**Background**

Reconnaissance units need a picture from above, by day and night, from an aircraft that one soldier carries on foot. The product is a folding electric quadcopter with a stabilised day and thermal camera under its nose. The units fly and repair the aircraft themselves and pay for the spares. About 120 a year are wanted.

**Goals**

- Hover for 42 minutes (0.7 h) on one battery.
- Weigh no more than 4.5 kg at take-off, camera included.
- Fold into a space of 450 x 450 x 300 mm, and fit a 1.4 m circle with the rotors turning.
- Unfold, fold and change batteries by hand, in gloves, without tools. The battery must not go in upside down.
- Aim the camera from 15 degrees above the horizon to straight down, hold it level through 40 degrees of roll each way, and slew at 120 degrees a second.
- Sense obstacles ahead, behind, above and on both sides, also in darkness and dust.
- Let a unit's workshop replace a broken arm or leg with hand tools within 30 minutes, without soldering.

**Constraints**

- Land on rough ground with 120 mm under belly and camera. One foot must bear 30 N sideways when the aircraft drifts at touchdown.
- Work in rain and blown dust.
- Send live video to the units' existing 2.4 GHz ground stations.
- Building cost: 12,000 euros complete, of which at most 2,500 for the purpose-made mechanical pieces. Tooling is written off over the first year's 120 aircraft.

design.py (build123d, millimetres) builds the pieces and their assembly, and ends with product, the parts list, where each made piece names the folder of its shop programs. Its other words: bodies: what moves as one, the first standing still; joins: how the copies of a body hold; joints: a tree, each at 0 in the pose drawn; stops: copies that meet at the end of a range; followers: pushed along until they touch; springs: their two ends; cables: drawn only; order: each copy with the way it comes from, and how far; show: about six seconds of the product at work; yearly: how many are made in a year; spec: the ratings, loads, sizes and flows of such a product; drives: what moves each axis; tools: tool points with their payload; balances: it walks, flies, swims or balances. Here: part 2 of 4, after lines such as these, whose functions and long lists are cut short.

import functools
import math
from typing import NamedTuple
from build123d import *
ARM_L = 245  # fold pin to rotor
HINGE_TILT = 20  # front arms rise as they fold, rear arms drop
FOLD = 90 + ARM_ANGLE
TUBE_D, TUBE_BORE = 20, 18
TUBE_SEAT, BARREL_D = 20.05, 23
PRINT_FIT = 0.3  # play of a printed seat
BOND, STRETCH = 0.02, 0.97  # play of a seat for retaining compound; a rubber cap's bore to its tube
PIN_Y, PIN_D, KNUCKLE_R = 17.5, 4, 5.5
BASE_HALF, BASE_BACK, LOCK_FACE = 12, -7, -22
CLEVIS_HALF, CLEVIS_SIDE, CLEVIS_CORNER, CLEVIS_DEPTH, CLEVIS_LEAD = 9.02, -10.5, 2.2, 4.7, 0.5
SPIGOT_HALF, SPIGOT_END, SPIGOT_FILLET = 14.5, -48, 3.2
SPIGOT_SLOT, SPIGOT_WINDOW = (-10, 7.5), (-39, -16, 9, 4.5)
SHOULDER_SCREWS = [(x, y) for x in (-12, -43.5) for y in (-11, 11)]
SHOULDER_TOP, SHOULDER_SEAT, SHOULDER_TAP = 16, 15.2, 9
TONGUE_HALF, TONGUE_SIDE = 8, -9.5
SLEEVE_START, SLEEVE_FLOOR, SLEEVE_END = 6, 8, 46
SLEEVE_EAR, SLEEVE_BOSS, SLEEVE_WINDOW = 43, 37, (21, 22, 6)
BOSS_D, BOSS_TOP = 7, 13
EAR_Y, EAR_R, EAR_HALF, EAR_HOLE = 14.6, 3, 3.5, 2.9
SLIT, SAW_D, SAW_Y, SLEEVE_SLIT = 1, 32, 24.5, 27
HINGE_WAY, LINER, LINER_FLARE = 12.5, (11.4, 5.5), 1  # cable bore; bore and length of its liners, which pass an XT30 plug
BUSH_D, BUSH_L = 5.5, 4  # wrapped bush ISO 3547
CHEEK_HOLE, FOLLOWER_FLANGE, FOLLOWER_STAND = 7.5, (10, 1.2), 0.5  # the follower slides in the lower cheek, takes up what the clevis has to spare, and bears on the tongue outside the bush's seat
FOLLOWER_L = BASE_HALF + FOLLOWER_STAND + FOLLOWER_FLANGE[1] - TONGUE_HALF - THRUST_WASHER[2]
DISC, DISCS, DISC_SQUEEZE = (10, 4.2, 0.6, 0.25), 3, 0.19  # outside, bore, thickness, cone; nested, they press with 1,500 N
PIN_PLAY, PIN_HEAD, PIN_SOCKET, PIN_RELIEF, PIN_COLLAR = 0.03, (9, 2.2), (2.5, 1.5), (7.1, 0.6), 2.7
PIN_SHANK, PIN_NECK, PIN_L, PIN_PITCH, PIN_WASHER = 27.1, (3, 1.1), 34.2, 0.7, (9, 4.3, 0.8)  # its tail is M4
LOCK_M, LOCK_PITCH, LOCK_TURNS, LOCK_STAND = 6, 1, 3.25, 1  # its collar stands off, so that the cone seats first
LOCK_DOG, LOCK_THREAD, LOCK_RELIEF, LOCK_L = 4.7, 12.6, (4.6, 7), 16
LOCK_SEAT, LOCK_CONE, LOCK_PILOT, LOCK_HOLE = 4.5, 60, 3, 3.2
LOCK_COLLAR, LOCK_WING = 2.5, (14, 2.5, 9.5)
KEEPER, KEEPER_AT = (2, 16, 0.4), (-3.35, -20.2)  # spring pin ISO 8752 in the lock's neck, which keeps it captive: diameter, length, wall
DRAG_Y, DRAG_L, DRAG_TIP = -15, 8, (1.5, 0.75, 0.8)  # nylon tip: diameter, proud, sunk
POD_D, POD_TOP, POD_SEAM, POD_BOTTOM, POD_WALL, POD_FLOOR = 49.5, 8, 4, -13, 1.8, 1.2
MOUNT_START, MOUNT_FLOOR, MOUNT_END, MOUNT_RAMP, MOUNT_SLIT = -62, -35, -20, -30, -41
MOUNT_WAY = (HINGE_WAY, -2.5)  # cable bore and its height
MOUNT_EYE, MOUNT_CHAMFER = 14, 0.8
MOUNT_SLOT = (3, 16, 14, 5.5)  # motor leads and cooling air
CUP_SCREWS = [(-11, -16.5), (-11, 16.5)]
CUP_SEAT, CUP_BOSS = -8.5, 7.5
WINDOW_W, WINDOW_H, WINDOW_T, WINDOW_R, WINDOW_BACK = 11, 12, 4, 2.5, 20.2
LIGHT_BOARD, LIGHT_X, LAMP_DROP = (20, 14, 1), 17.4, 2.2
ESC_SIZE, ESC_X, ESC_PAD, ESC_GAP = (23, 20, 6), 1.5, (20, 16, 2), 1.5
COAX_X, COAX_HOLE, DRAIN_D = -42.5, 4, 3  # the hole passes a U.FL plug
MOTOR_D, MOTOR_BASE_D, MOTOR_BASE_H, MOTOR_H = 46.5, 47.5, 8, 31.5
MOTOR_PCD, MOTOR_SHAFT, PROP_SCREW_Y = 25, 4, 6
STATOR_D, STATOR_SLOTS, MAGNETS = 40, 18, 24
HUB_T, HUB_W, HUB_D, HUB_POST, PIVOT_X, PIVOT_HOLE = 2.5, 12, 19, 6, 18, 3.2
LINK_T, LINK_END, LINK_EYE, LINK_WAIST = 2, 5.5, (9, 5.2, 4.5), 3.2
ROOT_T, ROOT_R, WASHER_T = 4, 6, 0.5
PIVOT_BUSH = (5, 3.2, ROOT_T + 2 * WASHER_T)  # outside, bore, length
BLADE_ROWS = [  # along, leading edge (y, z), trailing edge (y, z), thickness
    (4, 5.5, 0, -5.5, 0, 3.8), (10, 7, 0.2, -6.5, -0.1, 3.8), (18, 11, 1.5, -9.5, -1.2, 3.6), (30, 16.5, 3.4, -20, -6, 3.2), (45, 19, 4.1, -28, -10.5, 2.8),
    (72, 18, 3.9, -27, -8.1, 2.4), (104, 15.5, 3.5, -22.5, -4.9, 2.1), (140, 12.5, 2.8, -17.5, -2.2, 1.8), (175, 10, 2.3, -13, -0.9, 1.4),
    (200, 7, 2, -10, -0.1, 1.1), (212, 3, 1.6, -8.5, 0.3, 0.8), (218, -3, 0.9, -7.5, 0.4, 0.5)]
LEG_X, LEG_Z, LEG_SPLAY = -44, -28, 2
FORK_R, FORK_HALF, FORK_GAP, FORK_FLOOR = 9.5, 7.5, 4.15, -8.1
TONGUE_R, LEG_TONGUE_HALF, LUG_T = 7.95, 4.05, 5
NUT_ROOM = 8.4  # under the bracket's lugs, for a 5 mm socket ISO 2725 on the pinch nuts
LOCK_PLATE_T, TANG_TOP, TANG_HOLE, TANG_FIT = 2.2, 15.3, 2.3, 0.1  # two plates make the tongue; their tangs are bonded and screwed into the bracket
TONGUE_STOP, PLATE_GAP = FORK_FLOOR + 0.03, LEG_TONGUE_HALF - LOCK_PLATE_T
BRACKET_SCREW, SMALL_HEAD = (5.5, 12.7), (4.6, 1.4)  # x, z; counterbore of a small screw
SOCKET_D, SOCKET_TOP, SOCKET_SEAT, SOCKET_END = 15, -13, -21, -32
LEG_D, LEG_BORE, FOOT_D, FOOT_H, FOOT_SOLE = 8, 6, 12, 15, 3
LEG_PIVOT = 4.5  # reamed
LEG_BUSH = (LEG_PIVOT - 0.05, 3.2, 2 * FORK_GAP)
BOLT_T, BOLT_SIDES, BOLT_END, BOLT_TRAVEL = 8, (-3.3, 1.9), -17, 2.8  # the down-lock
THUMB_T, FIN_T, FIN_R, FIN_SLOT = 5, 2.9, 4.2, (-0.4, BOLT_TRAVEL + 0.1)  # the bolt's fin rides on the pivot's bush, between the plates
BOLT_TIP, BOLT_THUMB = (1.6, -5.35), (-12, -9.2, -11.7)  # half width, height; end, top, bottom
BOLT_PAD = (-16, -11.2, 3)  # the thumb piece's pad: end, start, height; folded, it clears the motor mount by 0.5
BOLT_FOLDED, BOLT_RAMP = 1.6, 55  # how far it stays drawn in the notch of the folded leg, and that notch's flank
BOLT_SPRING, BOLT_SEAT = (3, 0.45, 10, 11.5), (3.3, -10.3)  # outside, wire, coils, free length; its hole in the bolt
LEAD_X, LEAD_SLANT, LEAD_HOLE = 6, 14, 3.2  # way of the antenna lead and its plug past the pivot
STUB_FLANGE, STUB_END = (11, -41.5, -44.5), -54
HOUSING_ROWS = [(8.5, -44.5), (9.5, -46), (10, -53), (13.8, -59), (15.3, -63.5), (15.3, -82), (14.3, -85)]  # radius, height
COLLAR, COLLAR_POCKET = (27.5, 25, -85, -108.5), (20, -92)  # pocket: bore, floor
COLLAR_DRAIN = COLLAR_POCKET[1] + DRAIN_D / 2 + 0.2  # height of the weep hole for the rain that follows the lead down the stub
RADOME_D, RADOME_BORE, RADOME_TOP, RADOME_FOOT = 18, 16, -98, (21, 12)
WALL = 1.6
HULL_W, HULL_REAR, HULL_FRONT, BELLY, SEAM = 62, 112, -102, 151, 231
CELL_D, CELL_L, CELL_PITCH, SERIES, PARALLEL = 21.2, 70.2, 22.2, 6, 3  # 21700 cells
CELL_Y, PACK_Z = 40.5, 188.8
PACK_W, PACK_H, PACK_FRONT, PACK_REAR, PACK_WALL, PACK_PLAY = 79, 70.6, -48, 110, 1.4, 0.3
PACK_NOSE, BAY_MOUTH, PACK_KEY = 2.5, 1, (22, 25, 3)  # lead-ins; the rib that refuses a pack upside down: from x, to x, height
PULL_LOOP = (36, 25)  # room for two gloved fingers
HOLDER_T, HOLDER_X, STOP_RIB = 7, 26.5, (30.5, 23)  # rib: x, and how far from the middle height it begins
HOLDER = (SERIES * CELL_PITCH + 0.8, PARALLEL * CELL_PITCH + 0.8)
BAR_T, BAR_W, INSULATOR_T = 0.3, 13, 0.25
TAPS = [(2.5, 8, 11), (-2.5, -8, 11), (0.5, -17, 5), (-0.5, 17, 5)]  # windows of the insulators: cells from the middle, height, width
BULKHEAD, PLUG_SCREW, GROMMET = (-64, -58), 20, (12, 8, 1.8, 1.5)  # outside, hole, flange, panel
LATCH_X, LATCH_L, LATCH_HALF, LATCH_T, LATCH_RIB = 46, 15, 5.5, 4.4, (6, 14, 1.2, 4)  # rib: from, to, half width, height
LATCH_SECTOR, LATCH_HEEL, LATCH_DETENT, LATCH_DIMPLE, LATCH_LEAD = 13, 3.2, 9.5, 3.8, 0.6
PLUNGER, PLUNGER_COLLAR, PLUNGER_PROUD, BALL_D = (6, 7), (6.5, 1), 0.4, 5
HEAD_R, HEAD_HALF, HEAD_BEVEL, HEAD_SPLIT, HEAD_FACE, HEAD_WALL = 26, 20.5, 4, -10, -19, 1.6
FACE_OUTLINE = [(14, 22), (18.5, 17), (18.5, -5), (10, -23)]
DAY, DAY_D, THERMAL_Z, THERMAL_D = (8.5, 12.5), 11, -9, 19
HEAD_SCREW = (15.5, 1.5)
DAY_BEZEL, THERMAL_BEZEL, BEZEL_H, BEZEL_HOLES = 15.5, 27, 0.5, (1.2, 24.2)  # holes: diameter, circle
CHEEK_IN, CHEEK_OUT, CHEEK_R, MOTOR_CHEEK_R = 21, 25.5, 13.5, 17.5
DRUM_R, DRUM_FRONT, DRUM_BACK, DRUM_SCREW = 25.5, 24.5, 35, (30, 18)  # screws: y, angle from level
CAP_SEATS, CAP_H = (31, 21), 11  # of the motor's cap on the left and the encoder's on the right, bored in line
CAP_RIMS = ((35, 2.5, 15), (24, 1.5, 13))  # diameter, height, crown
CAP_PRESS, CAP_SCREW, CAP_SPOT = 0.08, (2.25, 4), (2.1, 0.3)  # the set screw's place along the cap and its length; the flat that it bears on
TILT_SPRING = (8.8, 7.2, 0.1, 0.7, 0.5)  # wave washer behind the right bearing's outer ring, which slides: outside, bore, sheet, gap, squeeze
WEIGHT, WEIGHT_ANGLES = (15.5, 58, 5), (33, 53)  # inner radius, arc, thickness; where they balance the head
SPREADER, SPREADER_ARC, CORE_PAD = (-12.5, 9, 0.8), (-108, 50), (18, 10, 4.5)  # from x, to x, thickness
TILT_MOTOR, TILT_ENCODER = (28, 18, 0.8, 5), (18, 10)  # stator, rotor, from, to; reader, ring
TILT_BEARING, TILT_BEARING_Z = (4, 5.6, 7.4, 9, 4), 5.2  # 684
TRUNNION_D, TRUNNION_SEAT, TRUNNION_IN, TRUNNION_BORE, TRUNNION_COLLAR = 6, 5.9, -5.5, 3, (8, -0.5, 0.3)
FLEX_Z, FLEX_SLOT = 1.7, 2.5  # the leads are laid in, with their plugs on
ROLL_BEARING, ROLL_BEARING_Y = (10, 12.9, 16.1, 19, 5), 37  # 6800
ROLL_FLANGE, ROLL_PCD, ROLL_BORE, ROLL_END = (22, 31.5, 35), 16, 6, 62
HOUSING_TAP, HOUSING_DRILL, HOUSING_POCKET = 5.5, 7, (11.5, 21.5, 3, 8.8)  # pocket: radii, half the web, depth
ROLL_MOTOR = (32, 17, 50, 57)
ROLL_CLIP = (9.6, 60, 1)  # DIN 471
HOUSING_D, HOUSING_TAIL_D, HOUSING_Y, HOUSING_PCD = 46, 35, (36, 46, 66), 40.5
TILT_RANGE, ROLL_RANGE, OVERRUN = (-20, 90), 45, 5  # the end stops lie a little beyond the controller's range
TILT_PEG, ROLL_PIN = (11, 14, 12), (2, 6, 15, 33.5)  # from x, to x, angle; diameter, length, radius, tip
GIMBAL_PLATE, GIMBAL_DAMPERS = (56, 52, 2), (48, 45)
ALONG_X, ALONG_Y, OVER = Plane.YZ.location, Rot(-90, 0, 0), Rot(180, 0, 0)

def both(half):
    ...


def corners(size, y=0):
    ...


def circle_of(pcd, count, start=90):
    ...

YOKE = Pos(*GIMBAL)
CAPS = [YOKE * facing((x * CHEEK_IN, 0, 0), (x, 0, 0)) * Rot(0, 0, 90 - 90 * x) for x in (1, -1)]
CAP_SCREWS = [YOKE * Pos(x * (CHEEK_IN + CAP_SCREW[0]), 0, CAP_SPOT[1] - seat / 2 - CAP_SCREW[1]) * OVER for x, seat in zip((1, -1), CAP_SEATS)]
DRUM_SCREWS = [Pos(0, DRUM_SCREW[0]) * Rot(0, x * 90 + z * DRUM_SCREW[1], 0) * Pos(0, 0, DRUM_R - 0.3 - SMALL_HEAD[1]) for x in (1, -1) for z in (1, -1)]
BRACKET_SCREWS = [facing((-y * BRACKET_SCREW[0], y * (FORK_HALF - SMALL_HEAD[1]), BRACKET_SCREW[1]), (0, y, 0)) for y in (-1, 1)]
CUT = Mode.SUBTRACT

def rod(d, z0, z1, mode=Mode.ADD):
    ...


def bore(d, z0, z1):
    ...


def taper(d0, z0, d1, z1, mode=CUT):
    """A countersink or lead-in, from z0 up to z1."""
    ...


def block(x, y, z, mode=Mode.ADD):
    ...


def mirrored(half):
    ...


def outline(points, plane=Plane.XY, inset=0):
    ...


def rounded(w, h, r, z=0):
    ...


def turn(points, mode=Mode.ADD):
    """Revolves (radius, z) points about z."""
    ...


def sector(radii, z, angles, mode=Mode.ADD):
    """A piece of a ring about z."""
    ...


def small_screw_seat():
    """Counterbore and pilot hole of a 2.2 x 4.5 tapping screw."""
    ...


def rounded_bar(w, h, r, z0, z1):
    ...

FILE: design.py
def make_battery_cap():
    face = HULL_REAR + WASHER_T
    with BuildPart() as cap:
        with Locations(ALONG_Y):
            add(rounded_bar(PACK_W, PACK_H, 3, PACK_REAR, face))
            add(rounded_bar(PACK_W - 2 * PACK_WALL - PRINT_FIT, PACK_H - 2 * PACK_WALL - PRINT_FIT, 2, CELL_Y + HOLDER[0] / 2, PACK_REAR))
            add(rounded_bar(PACK_W - 7, PACK_H - 7, 1, CELL_Y + HOLDER[0] / 2, PACK_REAR), mode=CUT)
        block(both(PACK_W / 2 - 6), (PACK_REAR, face - WALL), (-8, PACK_H / 2 - 6), CUT)  # thinner above the loop's root
        block(PACK_KEY[:2], (PACK_REAR, face), (PACK_H / 2, PACK_H / 2 + PACK_KEY[2]))
        with BuildSketch(Plane.XY.offset(-19)), Locations((0, face + PULL_LOOP[1] / 2)):
            RectangleRounded(PULL_LOOP[0] + 8, PULL_LOOP[1] + 8, 8)
            RectangleRounded(*PULL_LOOP, 4, mode=CUT)
            with Locations((0, -PULL_LOOP[1] / 2)):
                Rectangle(PACK_W, 8, align=(Align.CENTER, Align.MAX), mode=CUT)
        extrude(amount=6)
    return cap.part


def make_cell_holder():
    with BuildPart() as holder:
        with BuildSketch():
            RectangleRounded(*HOLDER, 2)
            with GridLocations(CELL_PITCH, CELL_PITCH, SERIES, PARALLEL):
                Circle(CELL_D / 2 + 0.1, mode=CUT)
            with GridLocations(CELL_PITCH, CELL_PITCH, SERIES - 1, PARALLEL - 1):
                Circle(3.5, mode=CUT)
        extrude(amount=HOLDER_T)
    return holder.part


def make_bus_bar(columns):
    with BuildPart() as bar:
        with BuildSketch():
            RectangleRounded(BAR_W + (columns - 1) * CELL_PITCH, BAR_W + (PARALLEL - 1) * CELL_PITCH, 3)
            with GridLocations(CELL_PITCH, CELL_PITCH, columns, PARALLEL):
                SlotOverall(7, 1.2, mode=CUT)  # lets the strip yield to each cell's length
        extrude(amount=BAR_T)
    return bar.part


def make_wide_bus_bar():
    return make_bus_bar(2)


def make_end_bus_bar():
    return make_bus_bar(1)


def make_pack_insulator():
    with BuildPart() as film:
        with BuildSketch():
            RectangleRounded(HOLDER[0] - 2, HOLDER[1] - 2, 2)
            for cells, z, width in TAPS:
                with Locations((cells * CELL_PITCH, z)):
                    RectangleRounded(12, width, 1, mode=CUT)
        extrude(amount=INSULATOR_T)
    return film.part


def latch_outline():
    """The tab, and behind it the sector that runs over the ball."""
    with BuildSketch() as plan:
        Circle(LATCH_SECTOR)
        with Locations((LATCH_HEEL, -LATCH_HEEL)):
            Rectangle(2 * LATCH_SECTOR, 2 * LATCH_SECTOR, align=(Align.MAX, Align.MIN), mode=Mode.INTERSECT)
        SlotCenterPoint(((LATCH_L - LATCH_HALF) / 2, 0), (0, 0), 2 * LATCH_HALF)
        fillet([v for v in plan.vertices() if math.hypot(v.X, v.Y) < LATCH_SECTOR / 2 and abs(v.X) > 1], 2.2)
        fillet([v for v in plan.vertices() if abs(math.hypot(v.X, v.Y) - LATCH_SECTOR) < 0.01], 1)
    return plan.sketch


def make_battery_latch():
    near, far, half, height = LATCH_RIB
    with BuildPart() as latch:
        extrude(latch_outline(), LATCH_T)
        chamfer(latch.edges().group_by(Axis.Z)[0], LATCH_LEAD)  # rides up on the pack and presses it home
        with BuildSketch(Plane.XY.offset(LATCH_T)), Locations(((near + far) / 2, 0)):
            SlotOverall(far - near, 2 * half)
        extrude(amount=height)
        bore(PIVOT_BUSH[0] + 0.1, 0, LATCH_T)
        with PolarLocations(LATCH_DETENT, 2, 90, 180):
            bore(LATCH_DIMPLE, 0, LATCH_T)
    return latch.part


# ---- Arms
def clevis_outline(x, grow=0):
    with BuildSketch(Plane.YZ.offset(x)) as clevis, Locations((CLEVIS_SIDE - grow, 0)):
        RectangleRounded(40, 2 * (CLEVIS_HALF + grow), CLEVIS_CORNER + grow, align=(Align.MIN, Align.CENTER))
    return clevis.sketch


def make_hinge_base():
    slot_x, slot_half = SPIGOT_SLOT
    with BuildPart() as base:
        with BuildSketch() as plan:
            Polygon((KNUCKLE_R, LOCK_FACE), (KNUCKLE_R, PIN_Y + KNUCKLE_R), (BASE_BACK, PIN_Y + KNUCKLE_R), (BASE_BACK, SPIGOT_HALF), (SPIGOT_END, SPIGOT_HALF), (SPIGOT_END, slot_half),
                    (slot_x, slot_half), (slot_x, -slot_half), (SPIGOT_END, -slot_half), (SPIGOT_END, -SPIGOT_HALF), (BASE_BACK, -SPIGOT_HALF), (BASE_BACK, LOCK_FACE), align=None)
            fillet([v for v in plan.vertices() if v.X > 0 and v.Y > 0], KNUCKLE_R)
            fillet([v for v in plan.vertices() if abs(v.X - BASE_BACK) < 0.01 and abs(abs(v.Y) - SPIGOT_HALF) < 0.01], SPIGOT_FILLET)
            fillet([v for v in plan.vertices() if abs(v.X - slot_x) < 0.01 and abs(v.Y) < SPIGOT_HALF - 1], 4)
            chamfer([v for v in plan.vertices() if abs(v.X - SPIGOT_END) < 0.01 and abs(v.Y) > slot_half + 1], 1)
        extrude(amount=BASE_HALF, both=True)
        extrude(clevis_outline(-CLEVIS_DEPTH), 2 * KNUCKLE_R, mode=CUT)
        loft([clevis_outline(KNUCKLE_R - CLEVIS_LEAD), clevis_outline(KNUCKLE_R, CLEVIS_LEAD)], mode=CUT)
        with BuildSketch(Plane.XZ), Locations((sum(SPIGOT_WINDOW[:2]) / 2, 0)):
            RectangleRounded(SPIGOT_WINDOW[1] - SPIGOT_WINDOW[0], 2 * SPIGOT_WINDOW[2], SPIGOT_WINDOW[3])
        extrude(amount=SPIGOT_HALF, both=True, mode=CUT)
        with Locations(ALONG_X):
            bore(HINGE_WAY, slot_x - 2, 0)
            taper(HINGE_WAY, -CLEVIS_DEPTH - LINER_FLARE, HINGE_WAY + 2 * LINER_FLARE, -CLEVIS_DEPTH)
        with Locations(ALONG_Y):
            bore(LOCK_M, LOCK_FACE, CLEVIS_SIDE)
        with Locations((0, PIN_Y)):
            bore(CHEEK_HOLE, *both(BASE_HALF))
        with Locations((0, DRAG_Y)):
            bore(3, *both(BASE_HALF))
        with Locations(KEEPER_AT):
            bore(KEEPER[0], *both(BASE_HALF))
        with Locations(*SHOULDER_SCREWS):
            bore(2.5, *both(BASE_HALF))
        with Locations(Location(), OVER):  # alike top and bottom, so that it serves left and right
            with Locations(*SHOULDER_SCREWS):
                bore(3, BASE_HALF - SHOULDER_TAP, BASE_HALF)
        for at in (Pos(0, PIN_Y), Pos(0, PIN_Y) * OVER):
            with Locations(at):
                taper(CHEEK_HOLE, BASE_HALF - 0.3, CHEEK_HOLE + 0.6, BASE_HALF)
    return base.part


def ear_outline(x, side):
    with BuildSketch() as ear:
        SlotCenterPoint((x, side * (EAR_Y - 3)), (x, side * EAR_Y), 2 * EAR_R)
    return ear.sketch


def pinch_ear(x, side, lower_hole=EAR_HOLE):
    with BuildPart() as ear:
        extrude(ear_outline(x, side), EAR_HALF, both=True)
        with Locations((x, side * EAR_Y)):
            bore(EAR_HOLE, 0, EAR_HALF)
            bore(lower_hole, -EAR_HALF, 0)
    return ear.part


def saw_cut(x0, x1, side):
    """What the slitting saw takes out of a barrel's flank."""
    with BuildPart() as cut:
        with BuildSketch():
            SlotCenterPoint(((x0 + x1) / 2, side * SAW_Y), (x1, side * SAW_Y), SAW_D)
        extrude(amount=SLIT / 2, both=True)
    return cut.part


def tongue_outline():
    heel = math.radians(180 - FOLD)  # this flat meets the clevis floor when the arm is folded
    touch = (CLEVIS_DEPTH * math.cos(heel), PIN_Y + CLEVIS_DEPTH * math.sin(heel))
    with BuildSketch() as tongue:
        with BuildLine():
            Polyline((-CLEVIS_DEPTH, PIN_Y), (-CLEVIS_DEPTH, TONGUE_SIDE), (SLEEVE_START, TONGUE_SIDE), (SLEEVE_START, touch[1] - (SLEEVE_START - touch[0]) / math.tan(heel)), touch)
            RadiusArc(touch, (-CLEVIS_DEPTH, PIN_Y), -CLEVIS_DEPTH)
        make_face()
    return tongue.sketch


def cone_depth(d):
    """How far inside the tongue the lock's cone has that diameter."""
    return (LOCK_SEAT - d) / 2 / math.tan(math.radians(LOCK_CONE / 2))


def make_hinge_sleeve():
    with BuildPart() as sleeve:
        extrude(tongue_outline(), TONGUE_HALF, both=True)
        add(pinch_ear(SLEEVE_EAR, 1))
        with Locations((SLEEVE_BOSS, 0)):
            rod(BOSS_D, *both(BOSS_TOP))
        with Locations(ALONG_X):
            rod(BARREL_D, SLEEVE_START, SLEEVE_END)
            bore(TUBE_SEAT, SLEEVE_FLOOR, SLEEVE_END)
            taper(TUBE_SEAT, SLEEVE_END - 0.4, TUBE_SEAT + 0.8, SLEEVE_END)
            bore(HINGE_WAY, -CLEVIS_DEPTH, SLEEVE_FLOOR)
            taper(HINGE_WAY + 2 * LINER_FLARE, -CLEVIS_DEPTH, HINGE_WAY, LINER_FLARE - CLEVIS_DEPTH)
        with BuildSketch(), Locations((SLEEVE_WINDOW[0], 0)):
            SlotOverall(*SLEEVE_WINDOW[1:])
        extrude(amount=BOSS_TOP, both=True, mode=CUT)
        add(saw_cut(SLEEVE_SLIT, SLEEVE_END + SAW_D, 1), mode=CUT)
        with Locations((SLEEVE_BOSS, 0)):
            bore(3, *both(BOSS_TOP))
        with Locations((0, PIN_Y)):
            bore(BUSH_D, *both(TONGUE_HALF))
        for at in (Pos(0, PIN_Y), Pos(0, PIN_Y) * OVER):
            with Locations(at):
                taper(BUSH_D, TONGUE_HALF - 0.3, BUSH_D + 0.6, TONGUE_HALF)
        with Locations(ALONG_Y):
            bore(LOCK_HOLE, TONGUE_SIDE, 0)
            taper(LOCK_SEAT, TONGUE_SIDE, LOCK_HOLE, TONGUE_SIDE + cone_depth(LOCK_HOLE))  # the lock's cone seats here and takes up the play
    return sleeve.part


def make_hinge_pin(stock=0):
    """With stock on the shank, it is the pin before grinding."""
    r, tail, neck = (PIN_D - PIN_PLAY) / 2 + stock, PIN_D / 2, -PIN_SHANK - PIN_NECK[1]
    head_r, head_h, collar, step = PIN_HEAD[0] / 2, PIN_HEAD[1], (CHEEK_HOLE - PIN_PLAY) / 2 + stock, -PIN_COLLAR - stock
    with BuildPart() as pin:
        turn([(0, -PIN_L), (tail - 0.5, -PIN_L), (tail, 0.5 - PIN_L), (tail, neck), (PIN_NECK[0] / 2, neck), (PIN_NECK[0] / 2, -PIN_SHANK), (r, -PIN_SHANK),
              (r, step), (collar - 0.3, step), (collar, step + 0.3), (collar, -PIN_RELIEF[1]), (PIN_RELIEF[0] / 2, -PIN_RELIEF[1]), (PIN_RELIEF[0] / 2, 0),
              (head_r, 0), (head_r, head_h - 0.5), (head_r - 0.5, head_h), (0, head_h)])
        extrude(hexagon(PIN_SOCKET[0], head_h), -PIN_SOCKET[1], mode=CUT)
    return pin.part


def make_hinge_follower():
    """It brings the disc springs' force to the tongue. Its stem's end is z = 0."""
    r, hole, (flange_d, flange_t) = (CHEEK_HOLE - PIN_PLAY) / 2, PIN_D / 2, FOLLOWER_FLANGE
    with BuildPart() as follower:
        turn([(hole, 0), (r - 0.1, 0), (r, 0.1), (r, FOLLOWER_L - flange_t), (flange_d / 2, FOLLOWER_L - flange_t), (flange_d / 2, FOLLOWER_L), (hole, FOLLOWER_L)])
    return follower.part


def make_lock_screw():
    r, dog, pilot, relief = LOCK_M / 2, LOCK_DOG / 2, LOCK_PILOT / 2, LOCK_RELIEF[0] / 2
    tongue = LOCK_FACE - LOCK_STAND - TONGUE_SIDE
    wing_d, wing_t, wing_h = LOCK_WING
    with BuildPart() as lock:
        turn([(0, -LOCK_L), (pilot - 0.5, -LOCK_L), (pilot, 0.5 - LOCK_L), (pilot, tongue - cone_depth(LOCK_PILOT)), (dog, tongue - cone_depth(LOCK_DOG)),
              (dog, -LOCK_THREAD), (r, r - dog - LOCK_THREAD), (r, -LOCK_RELIEF[1]), (relief, -LOCK_RELIEF[1]), (relief, 0),
              (4, 0), (4, LOCK_COLLAR), (wing_d / 2, LOCK_COLLAR + 3), (wing_d / 2, wing_h - 1), (wing_d / 2 - 1, wing_h), (0, wing_h)])
        for x in (-1, 1):
            block((x * wing_t / 2, x * wing_d), both(wing_d), (LOCK_COLLAR + 0.5, wing_h), CUT)
    return lock.part


def make_arm_tube():
    with BuildPart() as tube:
        with Locations(ALONG_X):
            rod(TUBE_D, SLEEVE_FLOOR - ARM_L, MOUNT_FLOOR)
            bore(TUBE_BORE, SLEEVE_FLOOR - ARM_L, MOUNT_FLOOR)
        with Locations(Pos(LEG_X, 0), *(Pos(SLEEVE_BOSS - ARM_L, 0) * Rot(tilt, 0, 0) for tilt in both(HINGE_TILT))):
            bore(3.1, 0, TUBE_D)  # locating screws
        with Locations((COAX_X, 0)):
            bore(COAX_HOLE, -TUBE_D, 0)  # drain and antenna lead
    return tube.part


def make_motor_mount():
    way_d, way_z = MOUNT_WAY
    with BuildPart() as mount:
        rod(POD_D, POD_SEAM, POD_TOP)
        chamfer(mount.edges().filter_by(GeomType.CIRCLE).sort_by(Axis.Z)[-1], MOUNT_CHAMFER)
        with BuildSketch():
            Circle(POD_D / 2)
            with Locations((MOUNT_END, 0)):
                Rectangle(10, BARREL_D, align=(Align.MAX, Align.CENTER), mode=Mode.INTERSECT)
        extrude(amount=POD_SEAM)
        add([pinch_ear(LEG_X, side, 2.5) for side in (-1, 1)])  # tapped below the slit, so that the clamp runs through metal only
        with Locations((LEG_X, 0)):
            rod(BOSS_D, 0, BOSS_TOP)
        with Locations(ALONG_X):
            rod(BARREL_D, MOUNT_START, MOUNT_END)
            bore(TUBE_SEAT, MOUNT_START, MOUNT_FLOOR)
            taper(TUBE_SEAT + 0.8, MOUNT_START, TUBE_SEAT, MOUNT_START + 0.4)
            with Locations((0, way_z)):
                bore(way_d, MOUNT_FLOOR, MOUNT_END)
        extrude(outline([(MOUNT_RAMP, POD_TOP), (0, POD_TOP), (0, POD_TOP + 4), (MOUNT_RAMP - 4, POD_TOP + 4)], Plane.XZ), BARREL_D, both=True, mode=CUT)  # clears the motor
        add([saw_cut(MOUNT_START - SAW_D, MOUNT_SLIT, side) for side in (-1, 1)], mode=CUT)
        with BuildSketch(Plane.XY.offset(POD_SEAM)):
            Circle(MOUNT_EYE / 2)
            with Locations(*((MOUNT_SLOT[0], y) for y in both(MOUNT_SLOT[1]))):
                SlotOverall(*MOUNT_SLOT[2:])
        extrude(amount=POD_TOP - POD_SEAM, mode=CUT)
        with Locations(*circle_of(MOTOR_PCD, 4, 45)):
            bore(3.4, POD_SEAM, POD_TOP)
            taper(6.72, POD_SEAM, 3.4, POD_SEAM + 1.66)
        with Locations(*CUP_SCREWS):
            bore(2.5, POD_SEAM, POD_TOP)
        with Locations((LEG_X, 0)):
            bore(3, 0, BARREL_D)
        with Locations((COAX_X, 0)):
            bore(COAX_HOLE, -BARREL_D, 0)
    return mount.part


def make_pod_cup():
    pane = make_light_window(PRINT_FIT, 2 * WINDOW_T)
    board_w, _, board_t = LIGHT_BOARD
    floor, ledge = POD_BOTTOM + POD_FLOOR, POD_SEAM - ESC_GAP - ESC_SIZE[2]
    esc_l, esc_w = ((size + PRINT_FIT) / 2 for size in ESC_SIZE[:2])
    with BuildPart() as cup:
        rod(POD_D, POD_BOTTOM, POD_SEAM)
        chamfer(cup.edges().filter_by(GeomType.CIRCLE).sort_by(Axis.Z)[0], 0.5)
        with BuildSketch(Plane.XY.offset(floor)) as room:
            Circle(POD_D / 2 - POD_WALL)
            with Locations(*CUP_SCREWS):
                Circle(CUP_BOSS / 2, mode=CUT)
            fillet([v for v in room.vertices() if v.X < 0 and math.hypot(v.X, v.Y) > POD_D / 2 - POD_WALL - 0.01], 1)
        extrude(amount=POD_SEAM - floor, mode=CUT)
        turn([(POD_D / 2 - 0.4, POD_SEAM - 2), (POD_D / 2 + 0.4, POD_SEAM - 2.8), (POD_D / 2 + 0.4, POD_SEAM - 1.2)], CUT)
        with Locations((ESC_X, 0)):  # cradle of the speed controller
            with Locations(*corners(ESC_SIZE)):
                block(both(2.2), both(2.2), (floor, ledge + 2.5))
            block(both(esc_l), both(esc_w), (ledge, POD_SEAM), CUT)
        for x, y in CUP_SCREWS:
            side = math.copysign(ESC_SIZE[1] / 2, y)
            block((x, LIGHT_X - 1), (side - 0.6, side + 0.6), (floor, ledge))
            block((x - 0.6, x + 0.6), (side, y), (floor, ledge))
        bore(DRAIN_D, POD_BOTTOM, floor)
        with Locations(*CUP_SCREWS):
            bore(2.8, POD_BOTTOM, POD_SEAM)
            bore(5.2, POD_BOTTOM, CUP_SEAT)
        for y in (-1, 1):  # slots of the light board
            slot = [(LIGHT_X - 1.5, board_w / 2 - 1), (LIGHT_X + 4, board_w / 2 - 1), (LIGHT_X + 3, board_w / 2 + 2.5), (LIGHT_X + 0.5, board_w / 2 + 5.5), (LIGHT_X - 1.5, board_w / 2 + 4)]
            extrude(outline([(x, y * across) for x, across in slot], Plane.XY.offset(floor)), POD_SEAM - 2 - floor, dir=(0, 0, 1))
        block((LIGHT_X - PRINT_FIT / 2, LIGHT_X + board_t + PRINT_FIT / 2), both((board_w + PRINT_FIT) / 2), (floor, POD_SEAM), CUT)
        with Locations(Pos(WINDOW_BACK, 0, POD_BOTTOM) * ALONG_X):
            add(pane, mode=CUT)
        with Locations(ALONG_X):
            bore(BARREL_D + 0.4, -POD_D, MOUNT_END + 0.2)
        block((-POD_D, MOUNT_END + 0.2), both(BARREL_D / 2 + 0.2), (0, POD_SEAM), CUT)
    return cup.part


def make_slot_sleeve():
    length, width = MOUNT_SLOT[2:]
    with BuildPart() as sleeve:
        with BuildSketch():
            SlotOverall(length, width)
            SlotOverall(length - 1, width - 1, mode=CUT)
        extrude(amount=POD_TOP - POD_SEAM)
    return sleeve.part


def make_light_window(play=0, thickness=WINDOW_T):
    with BuildPart() as window:
        with BuildSketch() as pane:
            Rectangle(WINDOW_W + play, WINDOW_H, align=(Align.CENTER, Align.MIN))
            fillet(pane.vertices().group_by(Axis.Y)[-1], WINDOW_R)
        extrude(amount=thickness)
    return window.part


def make_light_board():
    with BuildPart() as board:
        extrude(rounded(*LIGHT_BOARD[:2], 1), LIGHT_BOARD[2])
    return board.part


def make_motor_base():
    with BuildPart() as base:
        rod(MOTOR_BASE_D, 0, MOTOR_BASE_H)
        bore(MOTOR_BASE_D - 2, 2.5, MOTOR_BASE_H)
        with PolarLocations(MOTOR_BASE_D / 2, 6, 15), Locations(ALONG_X):
            add(rounded_bar(13, 3, 1.4, -3, 1).moved(Pos(0, 4.6)), mode=CUT)
        with PolarLocations(16.5, 4):
            add(rounded_bar(8, 13, 3, 0, 2.5), mode=CUT)
        rod(14, 0, 22)
        with Locations(*circle_of(MOTOR_PCD, 4, 45)):
            rod(6, 0, 4.5)
            bore(3, 0, 4.5)
        bore(7.5, 0, 22)
        for z in (0, 17):
            bore(TILT_BEARING[3], z, z + 5)
    return base.part


def make_motor_windings():
    with BuildPart() as stator:
        rod(20, 10, 21)
        bore(14, 10, 21)
        with PolarLocations(0, STATOR_SLOTS):
            block((9, STATOR_D / 2 - 0.2), both(1), (10, 21))
            block((STATOR_D / 2 - 1.2, STATOR_D / 2 - 0.2), both(2.6), (10, 21))
            block((12.5, STATOR_D / 2 - 1.2), both(2), (7.5, 24))
    return stator.part


def make_motor_bell():
    r = MOTOR_D / 2
    with BuildPart() as bell:
        turn([(r - 1.3, 8.5), (r, 8.5), (r, 25), (r - 1, 26), (12, 27.5), (9, 28.5), (9, MOTOR_H), (2, MOTOR_H), (2, MOTOR_H + 4.5), (0, MOTOR_H + 4.5), (0, 0.5), (2, 0.5), (2, 22), (2.8, 22),
              (2.8, 26), (12, 26), (r - 1.3, 24.8)])
        with PolarLocations(0, MAGNETS):
            block((STATOR_D / 2 + 0.25, r - 1), both(2.2), (10, 21))
        with PolarLocations(r, 6, 30), Locations(ALONG_X):
            add(rounded_bar(17, 2.6, 1.2, -4, 1).moved(Pos(0, 22.8)), mode=CUT)
        with Locations(*((0, y) for y in both(PROP_SCREW_Y))):
            bore(3, 26, MOTOR_H)
    return bell.part


def link_outline():
    eye_x, eye_r, _ = LINK_EYE
    with BuildSketch() as link:
        Rectangle(2 * eye_x, 2 * LINK_WAIST)
        with GridLocations(2 * PIVOT_X, 0, 2, 1):
            Circle(LINK_END)
        with GridLocations(2 * eye_x, 0, 2, 1):
            Circle(eye_r)
        fillet([v for v in link.vertices() if abs(v.Y) > 1], 1.2)
    return link.sketch


def make_top_link():
    with BuildPart() as link:
        extrude(link_outline(), LINK_T)
        with GridLocations(2 * PIVOT_X, 0, 2, 1):
            bore(PIVOT_HOLE, 0, LINK_T)
        with GridLocations(2 * LINK_EYE[0], 0, 2, 1):
            bore(LINK_EYE[2], 0, LINK_T)
    return link.part


def make_hub():
    with BuildPart() as hub:
        with BuildSketch() as plan:
            SlotCenterToCenter(2 * PIVOT_X, HUB_W)
            Circle(HUB_D / 2)
            fillet([v for v in plan.vertices() if abs(v.X) < HUB_D / 2 and abs(v.Y) > 1], 4)
        extrude(amount=HUB_T)
        rod(HUB_POST, HUB_T, HUB_T + PIVOT_BUSH[2])
        bore(MOTOR_SHAFT, 0, HUB_T + PIVOT_BUSH[2])
        taper(MOTOR_SHAFT + 0.6, 0, MOTOR_SHAFT, 0.3)
        with GridLocations(2 * PIVOT_X, 0, 2, 1):
            bore(PIVOT_HOLE, 0, HUB_T)
        with GridLocations(0, 2 * PROP_SCREW_Y, 1, 2):
            bore(PIVOT_HOLE, 0, HUB_T)
    return hub.part


def make_bush(d, hole, length):
    with BuildPart() as bush:
        turn([(hole / 2, 0), (d / 2 - 0.15, 0), (d / 2, 0.15), (d / 2, length - 0.15), (d / 2 - 0.15, length), (hole / 2, length)])
    return bush.part


def make_pivot_bush():
    return make_bush(*PIVOT_BUSH)


def make_leg_bush():
    return make_bush(*LEG_BUSH)

def aerofoil(x, nose_y, nose_z, tail_y, tail_z, thick, hand):
    nose, tail = Vector(x, hand * nose_y, nose_z), Vector(x, hand * tail_y, tail_z)
    camber = 0.035 * (tail - nose).length * min(1, (x - BLADE_ROWS[0][0]) / 30)
    shape = [(0.03, 0.22), (0.12, 0.42), (0.32, 0.5), (0.58, 0.4), (0.82, 0.24), (1, 0.08)]
    upper, lower = ([nose + (tail - nose) * f + Vector(0, 0, 4 * camber * f * (1 - f) + way * thick * t) for f, t in shape] for way in (1, -1))
    steps = [0, *(math.sqrt(f) for f, _ in shape)]
    skins = [Edge.make_spline([nose, *side], [Vector(0, 0, way * 1.3 * thick), (side[-1] - side[-2]) * 11], parameters=steps, scale=False) for side, way in ((upper, 1), (lower, -1))]
    return Wire([*skins, Edge.make_line(lower[-1], upper[-1])])


def make_blade(hand):
    with BuildPart() as blade:
        add(Solid.make_loft([aerofoil(*row, hand) for row in BLADE_ROWS]))
        rod(2 * ROOT_R, *both(ROOT_T / 2))
        bore(PIVOT_BUSH[0] + 0.1, *both(ROOT_T))
    return blade.part


# ---- Legs
def bolt_nose(play=0):
    """Its flanks lean 6.6 degrees: they take up the leg's play, and no load lifts them."""
    half, top = BOLT_TIP
    return [(-BOLT_SIDES[1] - play, -TONGUE_R), (-half - play, top), (half + play, top), (BOLT_SIDES[1] + play, -TONGUE_R)]


def bolt_outline(thumb=False):
    """Nose and tail, with or without the thumb piece."""
    (inner, outer), (end, top, bottom) = BOLT_SIDES, BOLT_THUMB
    with BuildSketch(Plane.XZ) as side:
        Polygon(*bolt_nose(), (outer, BOLT_END), (inner, BOLT_END), *([(inner, bottom), (end, bottom), (end, top)] if thumb else [(inner, top)]), (-outer, top), align=None)
        fillet([v for v in side.vertices() if (v.X + outer) ** 2 + (v.Y - top) ** 2 < 0.01 or (v.X - inner) ** 2 + (v.Y - bottom) ** 2 < 0.01], 1)
        fillet([v for v in side.vertices() if v.Y > -TONGUE_R + 1 or v.X < end + 0.01], 0.5)
    return side.sketch


def make_leg_bolt():
    """A side load on the leg goes from the plates' notches through the nose to the bush and to the far end of the tail."""
    (inner, outer), (low, high) = BOLT_SIDES, FIN_SLOT
    with BuildPart() as bolt:
        extrude(bolt_outline(), BOLT_T / 2, both=True)
        extrude(bolt_outline(thumb=True), THUMB_T / 2, both=True)
        with BuildSketch(Plane.XZ) as fin:
            SlotCenterPoint((0, high / 2), (0, high), 2 * FIN_R)
            Polygon((inner, 0), (inner, BOLT_THUMB[1] - 1), (outer, BOLT_THUMB[1] - 1), (outer, 0), align=None)
            fillet([v for v in fin.vertices() if -FIN_R < v.Y < -1], 1)
            SlotCenterPoint((0, (low + high) / 2), (0, high), LEG_PIVOT, mode=CUT)
        extrude(amount=FIN_T / 2, both=True)
        with Locations((sum(BOLT_SIDES) / 2, 0)):
            bore(BOLT_SEAT[0], BOLT_END, BOLT_SEAT[1])
        with Locations(Pos(0, 0, sum(BOLT_THUMB[1:]) / 2) * ALONG_X):
            add(rounded_bar(BOLT_T, BOLT_PAD[2], 0.8, *BOLT_PAD[:2]))  # encloses the thumb piece's end
    return bolt.part


def make_lock_plate():
    """In the leg's plane, y up. Its toe takes the landing, and its back stops the folded leg."""
    (half, tip), ramp, back = BOLT_TIP, 1.5 / math.tan(math.radians(BOLT_RAMP)), -TONGUE_STOP
    with BuildPart() as plate:
        with BuildSketch() as side:
            Circle(TONGUE_R)
            Polygon(*mirrored([(TONGUE_R, 0), (back, 4), (back, TANG_TOP - 0.5), (back - 0.5, TANG_TOP)]), align=None)
            with Locations(Rot(0, 0, LEG_SPLAY)):
                Polygon((0, 0), (3.5, 0), (3.5, -6.5), (5, TONGUE_STOP), (FORK_R - 0.3, TONGUE_STOP), (FORK_R - 0.3, -4), (back - 0.2, 2), (0, 2), align=None)
                Polygon(*bolt_nose(0.01), align=None, mode=CUT)  # the bolt's notches: one locks the leg down, and from the other a pull unfolds it
                with Locations((0, tip)):
                    RectangleRounded(2 * half + 0.02, 1.8, 0.8, mode=CUT)
            with Locations(Rot(0, 0, -90)):
                Polygon(*mirrored([(half - 0.2, tip - BOLT_FOLDED + 0.1), (half - 0.2 + ramp, tip - BOLT_FOLDED - 1.4)]), align=None, mode=CUT)
            Circle(LEG_PIVOT / 2, mode=CUT)
            with Locations(*((x, BRACKET_SCREW[1]) for x in both(BRACKET_SCREW[0]))):
                Circle(TANG_HOLE / 2, mode=CUT)
        extrude(amount=LOCK_PLATE_T)
    return plate.part


def make_bolt_spring():
    outside, wire, *_ = BOLT_SPRING
    return make_tube(outside, outside - 2 * wire, 0, BOLT_SEAT[1] - BOLT_END + BOLT_TRAVEL)


def make_leg_bracket():
    saddle, tang = -LEG_Z, TANG_FIT - TONGUE_STOP
    with BuildPart() as bracket:
        with BuildSketch(Plane.XZ):
            Polygon((-FORK_R, FORK_R + 0.05), (0, FORK_R + 0.05), (0, 5), (FORK_R, 5), (FORK_R, saddle - 7), (-FORK_R, saddle - 7), align=None)
            Circle(FORK_R + 0.3, mode=CUT)  # the fork turns under this arch
        extrude(amount=FORK_HALF, both=True)
        with BuildSketch(Plane.XY.offset(saddle - EAR_HALF)):
            SlotCenterToCenter(2 * EAR_Y, 2 * EAR_R + 1, rotation=90)
            Polygon(*mirrored([(3, -EAR_Y - 1), (FORK_R, 3.2 - EAR_Y), (FORK_R, EAR_Y - 3.2), (3, EAR_Y + 1)]), align=None)
        extrude(amount=-LUG_T)
        extrude(outline(mirrored([(FORK_HALF, saddle - 14), (EAR_Y - 3.2, saddle - 10), (EAR_Y - 3.2, saddle - 5)]), Plane.YZ), FORK_R, both=True)
        with Locations(Pos(0, 0, saddle) * ALONG_X):
            bore(BARREL_D + PRINT_FIT, *both(FORK_R))
        with GridLocations(0, 2 * EAR_Y, 1, 2):
            bore(2.8, FORK_R + 4, saddle)
            bore(NUT_ROOM, FORK_R + 4, saddle - EAR_HALF - LUG_T)
        for y in (-1, 1):  # slots of the plates
            block(both(tang), (y * (PLATE_GAP - TANG_FIT), y * (LEG_TONGUE_HALF + TANG_FIT)), (0, TANG_TOP), CUT)
        with Locations(*BRACKET_SCREWS):
            bore(SMALL_HEAD[0], 0, 3)
            bore(TANG_HOLE, LEG_TONGUE_HALF + SMALL_HEAD[1] - FORK_HALF, 0)
            bore(1.8, -2 * FORK_HALF, 0)
        with Locations((COAX_X - LEG_X, 0)):  # antenna lead and drain
            block(both(LEAD_HOLE / 2), both(PLATE_GAP + TANG_FIT), (0, saddle), CUT)
    return bracket.part


def make_leg_socket():
    with BuildPart() as socket:
        with BuildSketch(Plane.XZ):
            Circle(FORK_R)
            Polygon(*mirrored([(FORK_R, 0), (FORK_R, SOCKET_TOP + 2), (SOCKET_D / 2, SOCKET_TOP)]), align=None)
        extrude(amount=FORK_HALF, both=True)
        block(both(FORK_R), both(FORK_GAP), (FORK_FLOOR, FORK_R), CUT)
        turn([(0, SOCKET_TOP + 1), (SOCKET_D / 2 - 0.1, SOCKET_TOP + 1), (SOCKET_D / 2 - 0.1, SOCKET_END + 2), (SOCKET_D / 2 - 2, SOCKET_END), (0, SOCKET_END)])
        with Locations(ALONG_Y):
            bore(3.2, *both(FORK_HALF))
        bore(LEG_D + PRINT_FIT, SOCKET_END, SOCKET_SEAT)
        taper(LEG_D + PRINT_FIT + 1, SOCKET_END, LEG_D + PRINT_FIT, SOCKET_END + 0.5)
        inner, outer, floor, ledge = BOLT_SIDES[0] - PRINT_FIT / 2, BOLT_SIDES[1] + PRINT_FIT / 2, BOLT_END - BOLT_TRAVEL, BOLT_THUMB[2] - BOLT_TRAVEL - 0.7
        block((inner, outer), both(FORK_GAP), (floor, 0), CUT)  # guide of the bolt
        block((BOLT_THUMB[0], inner), both((THUMB_T + PRINT_FIT) / 2), (ledge, 0), CUT)
        with Locations(Pos(LEAD_X, 0, FORK_FLOOR) * Rot(0, LEAD_SLANT, 0)):
            bore(LEAD_HOLE, -15, 1)  # antenna lead
    return socket.part


def make_tube(d, hole, z0, z1):
    with BuildPart() as tube:
        rod(d, z0, z1)
        bore(hole, z0, z1)
    return tube.part


def make_foot(d, hole, height):
    with BuildPart() as foot:
        rod(d, 0, height)
        fillet(foot.edges().filter_by(GeomType.CIRCLE).sort_by(Axis.Z)[0], 2)
        bore(STRETCH * hole, FOOT_SOLE, height)
    return foot.part


def make_antenna_stub():
    flange_d, top, bottom = STUB_FLANGE
    r, hole = LEG_D / 2, LEG_BORE / 2
    with BuildPart() as stub:
        turn([(hole, SOCKET_SEAT), (r - 0.3, SOCKET_SEAT), (r, SOCKET_SEAT - 0.3), (r, top), (flange_d / 2, top - 1.5), (flange_d / 2, bottom), (r, bottom), (r, STUB_END + 0.3),
              (r - 0.3, STUB_END), (hole, STUB_END)])
    return stub.part


def make_antenna_housing():
    seat, top, bottom = (LEG_D + PRINT_FIT) / 2, HOUSING_ROWS[0][1], HOUSING_ROWS[-1][1]
    with BuildPart() as housing:
        turn([(seat, top), *HOUSING_ROWS, ((COLLAR[1] + PRINT_FIT) / 2, bottom), ((COLLAR[1] + PRINT_FIT) / 2, bottom + 9), (13.5, bottom + 11), (13.5, -63.5), (8.5, STUB_END - 1), (seat, STUB_END - 1)])
    return housing.part


def make_antenna_collar():
    top_d, low_d, top, bottom = COLLAR
    seat, (pocket, floor) = RADOME_D / 2 + 0.05, COLLAR_POCKET
    with BuildPart() as collar:
        turn([(4.05, floor), (pocket / 2, floor), (pocket / 2, top + 8), (low_d / 2 - 0.5, top + 8), (low_d / 2, top + 7.5), (low_d / 2, top), (top_d / 2, top), (top_d / 2, top - 12),
              (low_d / 2, bottom + 1), (low_d / 2 - 1, bottom), (seat, bottom), (seat, RADOME_TOP), (4.05, RADOME_TOP)])
        with Locations(Pos(0, 0, COLLAR_DRAIN) * ALONG_Y):
            bore(DRAIN_D, -top_d / 2, 0)
    return collar.part


# ---- Gimbal
def head_barrel(inset=0):
    r, half, bevel = HEAD_R - inset, HEAD_HALF - inset, HEAD_BEVEL - 0.6 * inset
    with BuildPart() as barrel:
        with Locations(ALONG_X):
            rod(2 * r, *both(half))
        chamfer(barrel.edges().filter_by(GeomType.CIRCLE), bevel)
    return barrel.part


def make_head_shell():
    with BuildPart() as head:
        add(head_barrel())
        add(head_barrel(HEAD_WALL), mode=CUT)
        near, far, peg = TILT_PEG
        ends = (peg - TILT_RANGE[1] - OVERRUN - 3.5, peg - TILT_RANGE[0] + OVERRUN + 3.5)
        with Locations(ALONG_X):  # groove of the end stop
            sector((HEAD_R - 2.6, HEAD_R - 1), (near - 1.6, far + 1.6), (ends[0] - 4, ends[1] + 4))
            sector((HEAD_R - 1.4, HEAD_R + 1), (near - 0.4, far + 0.4), ends, CUT)
        for x in (-1, 1):
            with Locations(ALONG_X):
                rod(10, x * (CHEEK_IN + TRUNNION_IN), x * (HEAD_HALF - 1))
            block((x * (HEAD_SCREW[0] - 2.6), x * (HEAD_HALF - 1)), (HEAD_SPLIT, -3.5), (HEAD_SCREW[1] - 2.6, HEAD_SCREW[1] + 2.6))
            with Locations(Pos(x * HEAD_SCREW[0], 0, HEAD_SCREW[1]) * ALONG_Y):
                bore(1.8, HEAD_SPLIT, -3.9)
        with Locations(ALONG_X):
            bore(TRUNNION_SEAT, *both(HEAD_HALF))
        split(bisect_by=Plane.XZ.offset(-HEAD_SPLIT), keep=Keep.BOTTOM)
    return head.part


def make_heat_spreader():
    """It lines the head, and spreads the thermal core's heat over the shell."""
    near, far, thickness = SPREADER
    with BuildPart() as spreader:
        sector((HEAD_R - HEAD_WALL - thickness, HEAD_R - HEAD_WALL), (0, far - near), (0, SPREADER_ARC[1] - SPREADER_ARC[0]))
    return spreader.part


def make_balance_weight():
    """Two line the spreader, opposite the cameras. Slid together or apart before their glue sets, they trim the head."""
    inner, arc, thickness = WEIGHT
    with BuildPart() as weight:
        sector((inner, HEAD_R - HEAD_WALL - SPREADER[2]), (0, thickness), both(arc / 2))
    return weight.part


def make_lens_plate():
    """Its face is z = 0, and z runs into the head."""
    depth = HEAD_SPLIT - HEAD_FACE
    high, low = (math.sqrt(r * r - HEAD_SPLIT ** 2) for r in (HEAD_R, HEAD_R - HEAD_BEVEL))
    rim = [(HEAD_HALF - HEAD_BEVEL, high), (HEAD_HALF, low), (HEAD_HALF, -low), (HEAD_HALF - HEAD_BEVEL, -high)]
    eyes = [(-DAY[0], DAY[1], DAY_D, DAY_BEZEL), (*DAY, DAY_D, DAY_BEZEL), (0, THERMAL_Z, THERMAL_D, THERMAL_BEZEL)]
    with BuildPart() as plate:
        loft([outline(mirrored(FACE_OUTLINE)), outline(mirrored(rim), Plane.XY.offset(depth))])
        loft([outline(mirrored(FACE_OUTLINE), Plane.XY.offset(3.5), 1.2), outline(mirrored(rim), Plane.XY.offset(depth), HEAD_WALL)], mode=CUT)
        for x, y, d, bezel in eyes:
            with Locations((x, y)):
                rod(bezel, -BEZEL_H, 0)
                rod(d + 2.4, 3, 7)
                bore(d + PRINT_FIT, 2.5, 7)
                bore(d - 2, 0, 2.5)
                bore(d + PRINT_FIT, 0, 2)
                taper(d + 2.5, -BEZEL_H, d + PRINT_FIT, 1)
        with Locations((0, THERMAL_Z)), Locations(*circle_of(BEZEL_HOLES[1], 4, 45)):
            bore(BEZEL_HOLES[0], -BEZEL_H, BEZEL_H)
        with Locations(*((x, HEAD_SCREW[1]) for x in both(HEAD_SCREW[0]))):
            rod(5.2, 3, depth)
            bore(2.4, 0, depth)
            bore(4.4, 0, 1.4)
    return plate.part


def make_yoke():
    flange_d, flange_y, _ = ROLL_FLANGE
    with BuildPart() as yoke:
        with BuildSketch(Plane.YZ):
            Circle(CHEEK_R)
            Polygon((0, -11), (13, -12), (21, -18), (DRUM_FRONT, -DRUM_R), (DRUM_BACK, -DRUM_R), (DRUM_BACK, DRUM_R), (DRUM_FRONT, DRUM_R), (21, 18), (13, 12), (0, 11), align=None)
        extrude(amount=CHEEK_OUT, both=True)
        with Locations(ALONG_Y):
            rod(2 * DRUM_R - 0.2, -CHEEK_R, DRUM_BACK, Mode.INTERSECT)
        with Locations(ALONG_X):
            rod(2 * CHEEK_R, *both(CHEEK_OUT))
            rod(2 * MOTOR_CHEEK_R, CHEEK_IN, CHEEK_OUT)
        with Locations(*(YOKE.inverse() * at for at in CAP_SCREWS)):  # the caps' set screws form their own threads here
            block(both(CAP_SCREW[0]), both(3), (-CAP_SCREW[1], 0))
            bore(1.7, -CAP_SCREW[1] - 1, 0)
        with Locations(*DRUM_SCREWS):
            small_screw_seat()
        with Locations(ALONG_X):
            add(head_barrel(HEAD_HALF - CHEEK_IN).moved(ALONG_X.inverse()), mode=CUT)
            for x, seat in zip((1, -1), CAP_SEATS):
                bore(seat, x * CHEEK_IN, x * CHEEK_OUT)
        block(both(HEAD_HALF - HEAD_BEVEL), (0, DRUM_FRONT), both(DRUM_R), CUT)
        extrude(outline(mirrored([(23.8, 0), (23.8, 24), (18, 29.5)])), 1.2, both=True, mode=CUT)  # groove of the leads
        with Locations(ALONG_X):
            sector((HEAD_R - 1, HEAD_R + 1.5), TILT_PEG[:2], (TILT_PEG[2] - 3.5, TILT_PEG[2] + 3.5))  # end stop of the tilt
        with Locations(ALONG_Y):
            pin_d, _, pin_r, pin_tip = ROLL_PIN
            swing = ROLL_RANGE + OVERRUN + math.degrees(pin_d / 2 / pin_r)
            sector((pin_r - pin_d / 2 - 0.4, pin_r + pin_d / 2 + 0.4), (pin_tip - 0.5, DRUM_BACK), (90 - swing, 90 + swing), CUT)  # and of the roll
            bore(ROLL_BORE + 2, 0, DRUM_BACK)
            bore(flange_d + PRINT_FIT, flange_y, DRUM_BACK)
            with Locations(*circle_of(ROLL_PCD, 3)):
                bore(2.3, 0, DRUM_BACK)
                bore(4.6, 0, flange_y - 2.5)
    return yoke.part


def side_cap(side, inside_d, spring=0):
    """Side 0 is the left. A spring behind the bearing deepens its seat."""
    cheek, crown, (rim_d, rim_h, crown_d) = CHEEK_OUT - CHEEK_IN, TILT_BEARING_Z + TILT_BEARING[4], CAP_RIMS[side]
    spigot, seat, inside = (CAP_SEATS[side] + CAP_PRESS) / 2, (TILT_BEARING[3] + BOND) / 2, inside_d / 2 + BOND
    floor = [(0, crown + spring), (seat, crown + spring)] if spring else [(0, crown + 0.5), (seat - 0.8, crown + 0.5), (seat - 0.8, crown), (seat, crown)]
    with BuildPart() as cap:
        turn([(inside + 0.2, 0), (spigot - 0.3, 0), (spigot, 0.3), (spigot, cheek), (rim_d / 2, cheek), (rim_d / 2, cheek + rim_h), (crown_d / 2, CAP_H), (0, CAP_H),
              *floor, (seat, TILT_MOTOR[3] + 0.3), (seat + 0.3, TILT_MOTOR[3]), (inside, TILT_MOTOR[3]), (inside, 0.2)])
        block((0, rim_d), both(FLEX_SLOT / 2), (0, FLEX_Z + FLEX_SLOT / 2), CUT)  # it slides over the leads
        with Locations(CAPS[side].inverse() * CAP_SCREWS[side]):
            bore(CAP_SPOT[0], -CAP_SCREW[1], 0)  # its set screw bears here
    return cap.part


def make_motor_cap():
    return side_cap(0, TILT_MOTOR[0])


def make_tilt_cap():
    return side_cap(1, TILT_ENCODER[0], TILT_SPRING[3])


def make_trunnion():
    r, journal, end = (TRUNNION_D - BOND) / 2, (TILT_BEARING[0] - BOND) / 2, TILT_BEARING_Z + TILT_BEARING[4]
    collar_d, low, high = TRUNNION_COLLAR
    with BuildPart() as trunnion:
        turn([(0, TRUNNION_IN), (r - 0.3, TRUNNION_IN), (r, TRUNNION_IN + 0.3), (r, low), (collar_d / 2, low), (collar_d / 2, high), (r, high), (r, TILT_BEARING_Z - 0.3), (r - 0.3, TILT_BEARING_Z), (journal, TILT_BEARING_Z),
              (journal, end - 0.3), (journal - 0.3, end), (0, end)])
        bore(TRUNNION_BORE, TRUNNION_IN, FLEX_Z + FLEX_SLOT / 2)
        with BuildSketch(Plane.YZ):
            SlotCenterPoint((0, TRUNNION_IN), (0, FLEX_Z), FLEX_SLOT)
        extrude(amount=collar_d, mode=CUT)
    return trunnion.part


def make_roll_shaft():
    flange_d, front, back = ROLL_FLANGE
    r, hole = (ROLL_BEARING[0] - BOND) / 2, ROLL_BORE / 2
    groove_d, groove_y, clip_t = ROLL_CLIP
    with BuildPart() as shaft:
        turn([(hole, front), (flange_d / 2 - 0.3, front), (flange_d / 2, front + 0.3), (flange_d / 2, back), (r + 1.2, back), (r + 1.2, ROLL_BEARING_Y), (r, ROLL_BEARING_Y), (r, groove_y),
              (groove_d / 2, groove_y), (groove_d / 2, groove_y + clip_t + 0.1), (r, groove_y + clip_t + 0.1), (r, ROLL_END - 0.3), (r - 0.3, ROLL_END), (hole, ROLL_END)])
        with Locations(*circle_of(ROLL_PCD, 3)):
            bore(2, front, back)
    return shaft.part


def housing_pockets():
    inner, outer, web, _ = HOUSING_POCKET
    with BuildSketch(Plane.XY.offset(HOUSING_Y[0])) as pockets:
        Circle(outer)
        Circle(inner, mode=CUT)
        with PolarLocations(0, 2, 0, 180):
            Rectangle(HOUSING_D, 2 * web, mode=CUT)
        fillet(pockets.vertices(), 3.2)
    return pockets.sketch


def make_roll_housing():
    front, plate, end = HOUSING_Y
    seat, mouth, motor = (ROLL_BEARING[3] + BOND) / 2, ROLL_BEARING_Y + 2 * ROLL_BEARING[4] + 0.5, ROLL_MOTOR[0] / 2 + BOND
    with BuildPart() as housing:
        turn([(seat - 1, front), (HOUSING_D / 2 - 0.8, front), (HOUSING_D / 2, front + 0.8), (HOUSING_D / 2, plate), (HOUSING_TAIL_D / 2, plate), (HOUSING_TAIL_D / 2, end - 0.4),
              (HOUSING_TAIL_D / 2 - 0.4, end), (motor + 0.3, end), (motor, end - 0.3), (motor, ROLL_MOTOR[2]), (motor - 1.5, ROLL_MOTOR[2]), (motor - 1.5, mouth), (seat + 0.4, mouth),
              (seat, mouth - 0.4), (seat, ROLL_BEARING_Y), (seat - 1, ROLL_BEARING_Y)])
        extrude(housing_pockets(), HOUSING_POCKET[3], mode=CUT)
        with Locations(*circle_of(HOUSING_PCD, 4, 0)):
            bore(2, plate - HOUSING_TAP, plate)
            bore(1.6, plate - HOUSING_DRILL, plate)
        with Locations((0, ROLL_PIN[2])):
            bore(ROLL_PIN[0] + 0.05, front, ROLL_PIN[3] + ROLL_PIN[1])
    return housing.part


def make_gimbal_plate():
    with BuildPart() as plate:
        with BuildSketch():
            RectangleRounded(*GIMBAL_PLATE[:2], 4)
            Circle(HOUSING_TAIL_D / 2 + 0.15, mode=CUT)
            with Locations(*circle_of(HOUSING_PCD, 4, 0)):
                Circle(1.15, mode=CUT)
            with Locations(*corners(GIMBAL_DAMPERS)):
                Circle(1.7, mode=CUT)
        extrude(amount=GIMBAL_PLATE[2])
    return plate.part


CAP_HEADS = {2: (3.8, 2, 1.5), 2.5: (4.5, 2.5, 2), 3: (5.5, 3, 2.5)}  # ISO 4762: head, height, key
BUTTON_HEADS = {2.5: (4.7, 1.4, 1.5), 3: (5.7, 1.65, 2)}  # ISO 7380
PAN_HEADS = {2: (4, 1.6), 2.2: (4.2, 1.8)}  # ISO 7045, ISO 7049
SET_KEYS = {2: 0.9, 3: 1.5}  # ISO 4026
LOCK_NUTS = {2.5: (5, 2, 2.75), 3: (5.5, 2.4, 4), 4: (7, 3.2, 5)}  # ISO 10511: flats, hexagon, height


def hexagon(flats, z):
    with BuildSketch(Plane.XY.offset(z)) as sketch:
        RegularPolygon(flats / 2, 6, major_radius=False)
    return sketch.sketch


def shank(d, length):
    return [(0, -length), (0.38 * d, -length), (d / 2, 0.12 * d - length), (d / 2, 0)]


@functools.cache
def make_cap_screw(d, length):
    head, height, key = CAP_HEADS[d]
    with BuildPart() as screw:
        turn([*shank(d, length), (head / 2, 0), (head / 2, 0.9 * height), (0.45 * head, height), (0, height)])
        extrude(hexagon(key, height), -0.55 * height, mode=CUT)
    return screw.part


@functools.cache
def make_button_screw(d, length):
    head, height, key = BUTTON_HEADS[d]
    with BuildPart() as screw:
        turn([*shank(d, length), (head / 2, 0), (head / 2, 0.15 * height), (0.42 * head, 0.55 * height), (0.26 * head, height), (0, height)])
        extrude(hexagon(key, height), -0.6 * height, mode=CUT)
    return screw.part


@functools.cache
def make_pan_screw(d, length):
    head, height = PAN_HEADS[d]
    with BuildPart() as screw:
        turn([*shank(d, length), (head / 2, 0), (head / 2, 0.5 * height), (0.3 * head, height), (0, height)])
        with PolarLocations(0, 2, 0, 180):
            block(both(1), both(0.25), (0.4 * height, height), CUT)
    return screw.part


def make_motor_screw():
    with BuildPart() as screw:
        turn([*shank(3, 8)[:3], (1.5, -1.86), (3.36, 0), (0, 0)])
        extrude(hexagon(2, 0), -1.3, mode=CUT)
    return screw.part


def make_set_screw(d, length):
    with BuildPart() as screw:
        turn([*shank(d, length), (0, 0)])
        extrude(hexagon(SET_KEYS[d], 0), -1.5, mode=CUT)
    return screw.part


@functools.cache
def make_lock_nut(d):
    flats, hexagon_h, height = LOCK_NUTS[d]
    with BuildPart() as nut:
        extrude(hexagon(flats, 0), hexagon_h)
        rod(flats - 0.3, hexagon_h, height)
        bore(d, 0, height)
    return nut.part


def make_disc_spring():
    """At its free height."""
    d, hole, thickness, cone = DISC
    with BuildPart() as disc:
        turn([(d / 2, 0), (d / 2, thickness), (hole / 2, thickness + cone), (hole / 2, cone)])
    return disc.part


def make_keeper():
    d, length, wall = KEEPER
    with BuildPart() as pin:
        rod(d, *both(length / 2))
        chamfer(pin.edges().filter_by(GeomType.CIRCLE), 0.2)
        bore(d - 2 * wall, *both(length))
        block((-d, 0), both(0.12), both(length), CUT)
    return pin.part


def make_hinge_liner():
    """Its flared mouth is z = 0."""
    r, hole = (HINGE_WAY - 0.1) / 2, LINER[0] / 2
    with BuildPart() as liner:
        turn([(hole, -LINER[1]), (r, -LINER[1]), (r, -LINER_FLARE), (r + LINER_FLARE, 0), (r + 0.6, 0), (hole + 0.4, -0.6), (hole, -1.6)])
    return liner.part


def make_plunger():
    (d, length), (collar_d, collar_t) = PLUNGER, PLUNGER_COLLAR
    with BuildPart() as body:
        rod(d, -length, 0)
        chamfer(body.edges().sort_by(Axis.Z)[0], 0.4)
        rod(collar_d, -collar_t, 0)
        bore(BALL_D + 0.1, 0.5 - length, 0)
    return body.part


def make_plunger_ball():
    with BuildPart() as ball:
        Sphere(BALL_D / 2)
    return ball.part


def make_grommet():
    d, hole, flange, panel = GROMMET
    with BuildPart() as grommet:
        rod(d, 0, 2 * flange + panel)
        bore(d, flange, flange + panel)
        rod(hole, flange, flange + panel)
        bore(PIVOT_BUSH[0], 0, 2 * flange + panel)
    return grommet.part
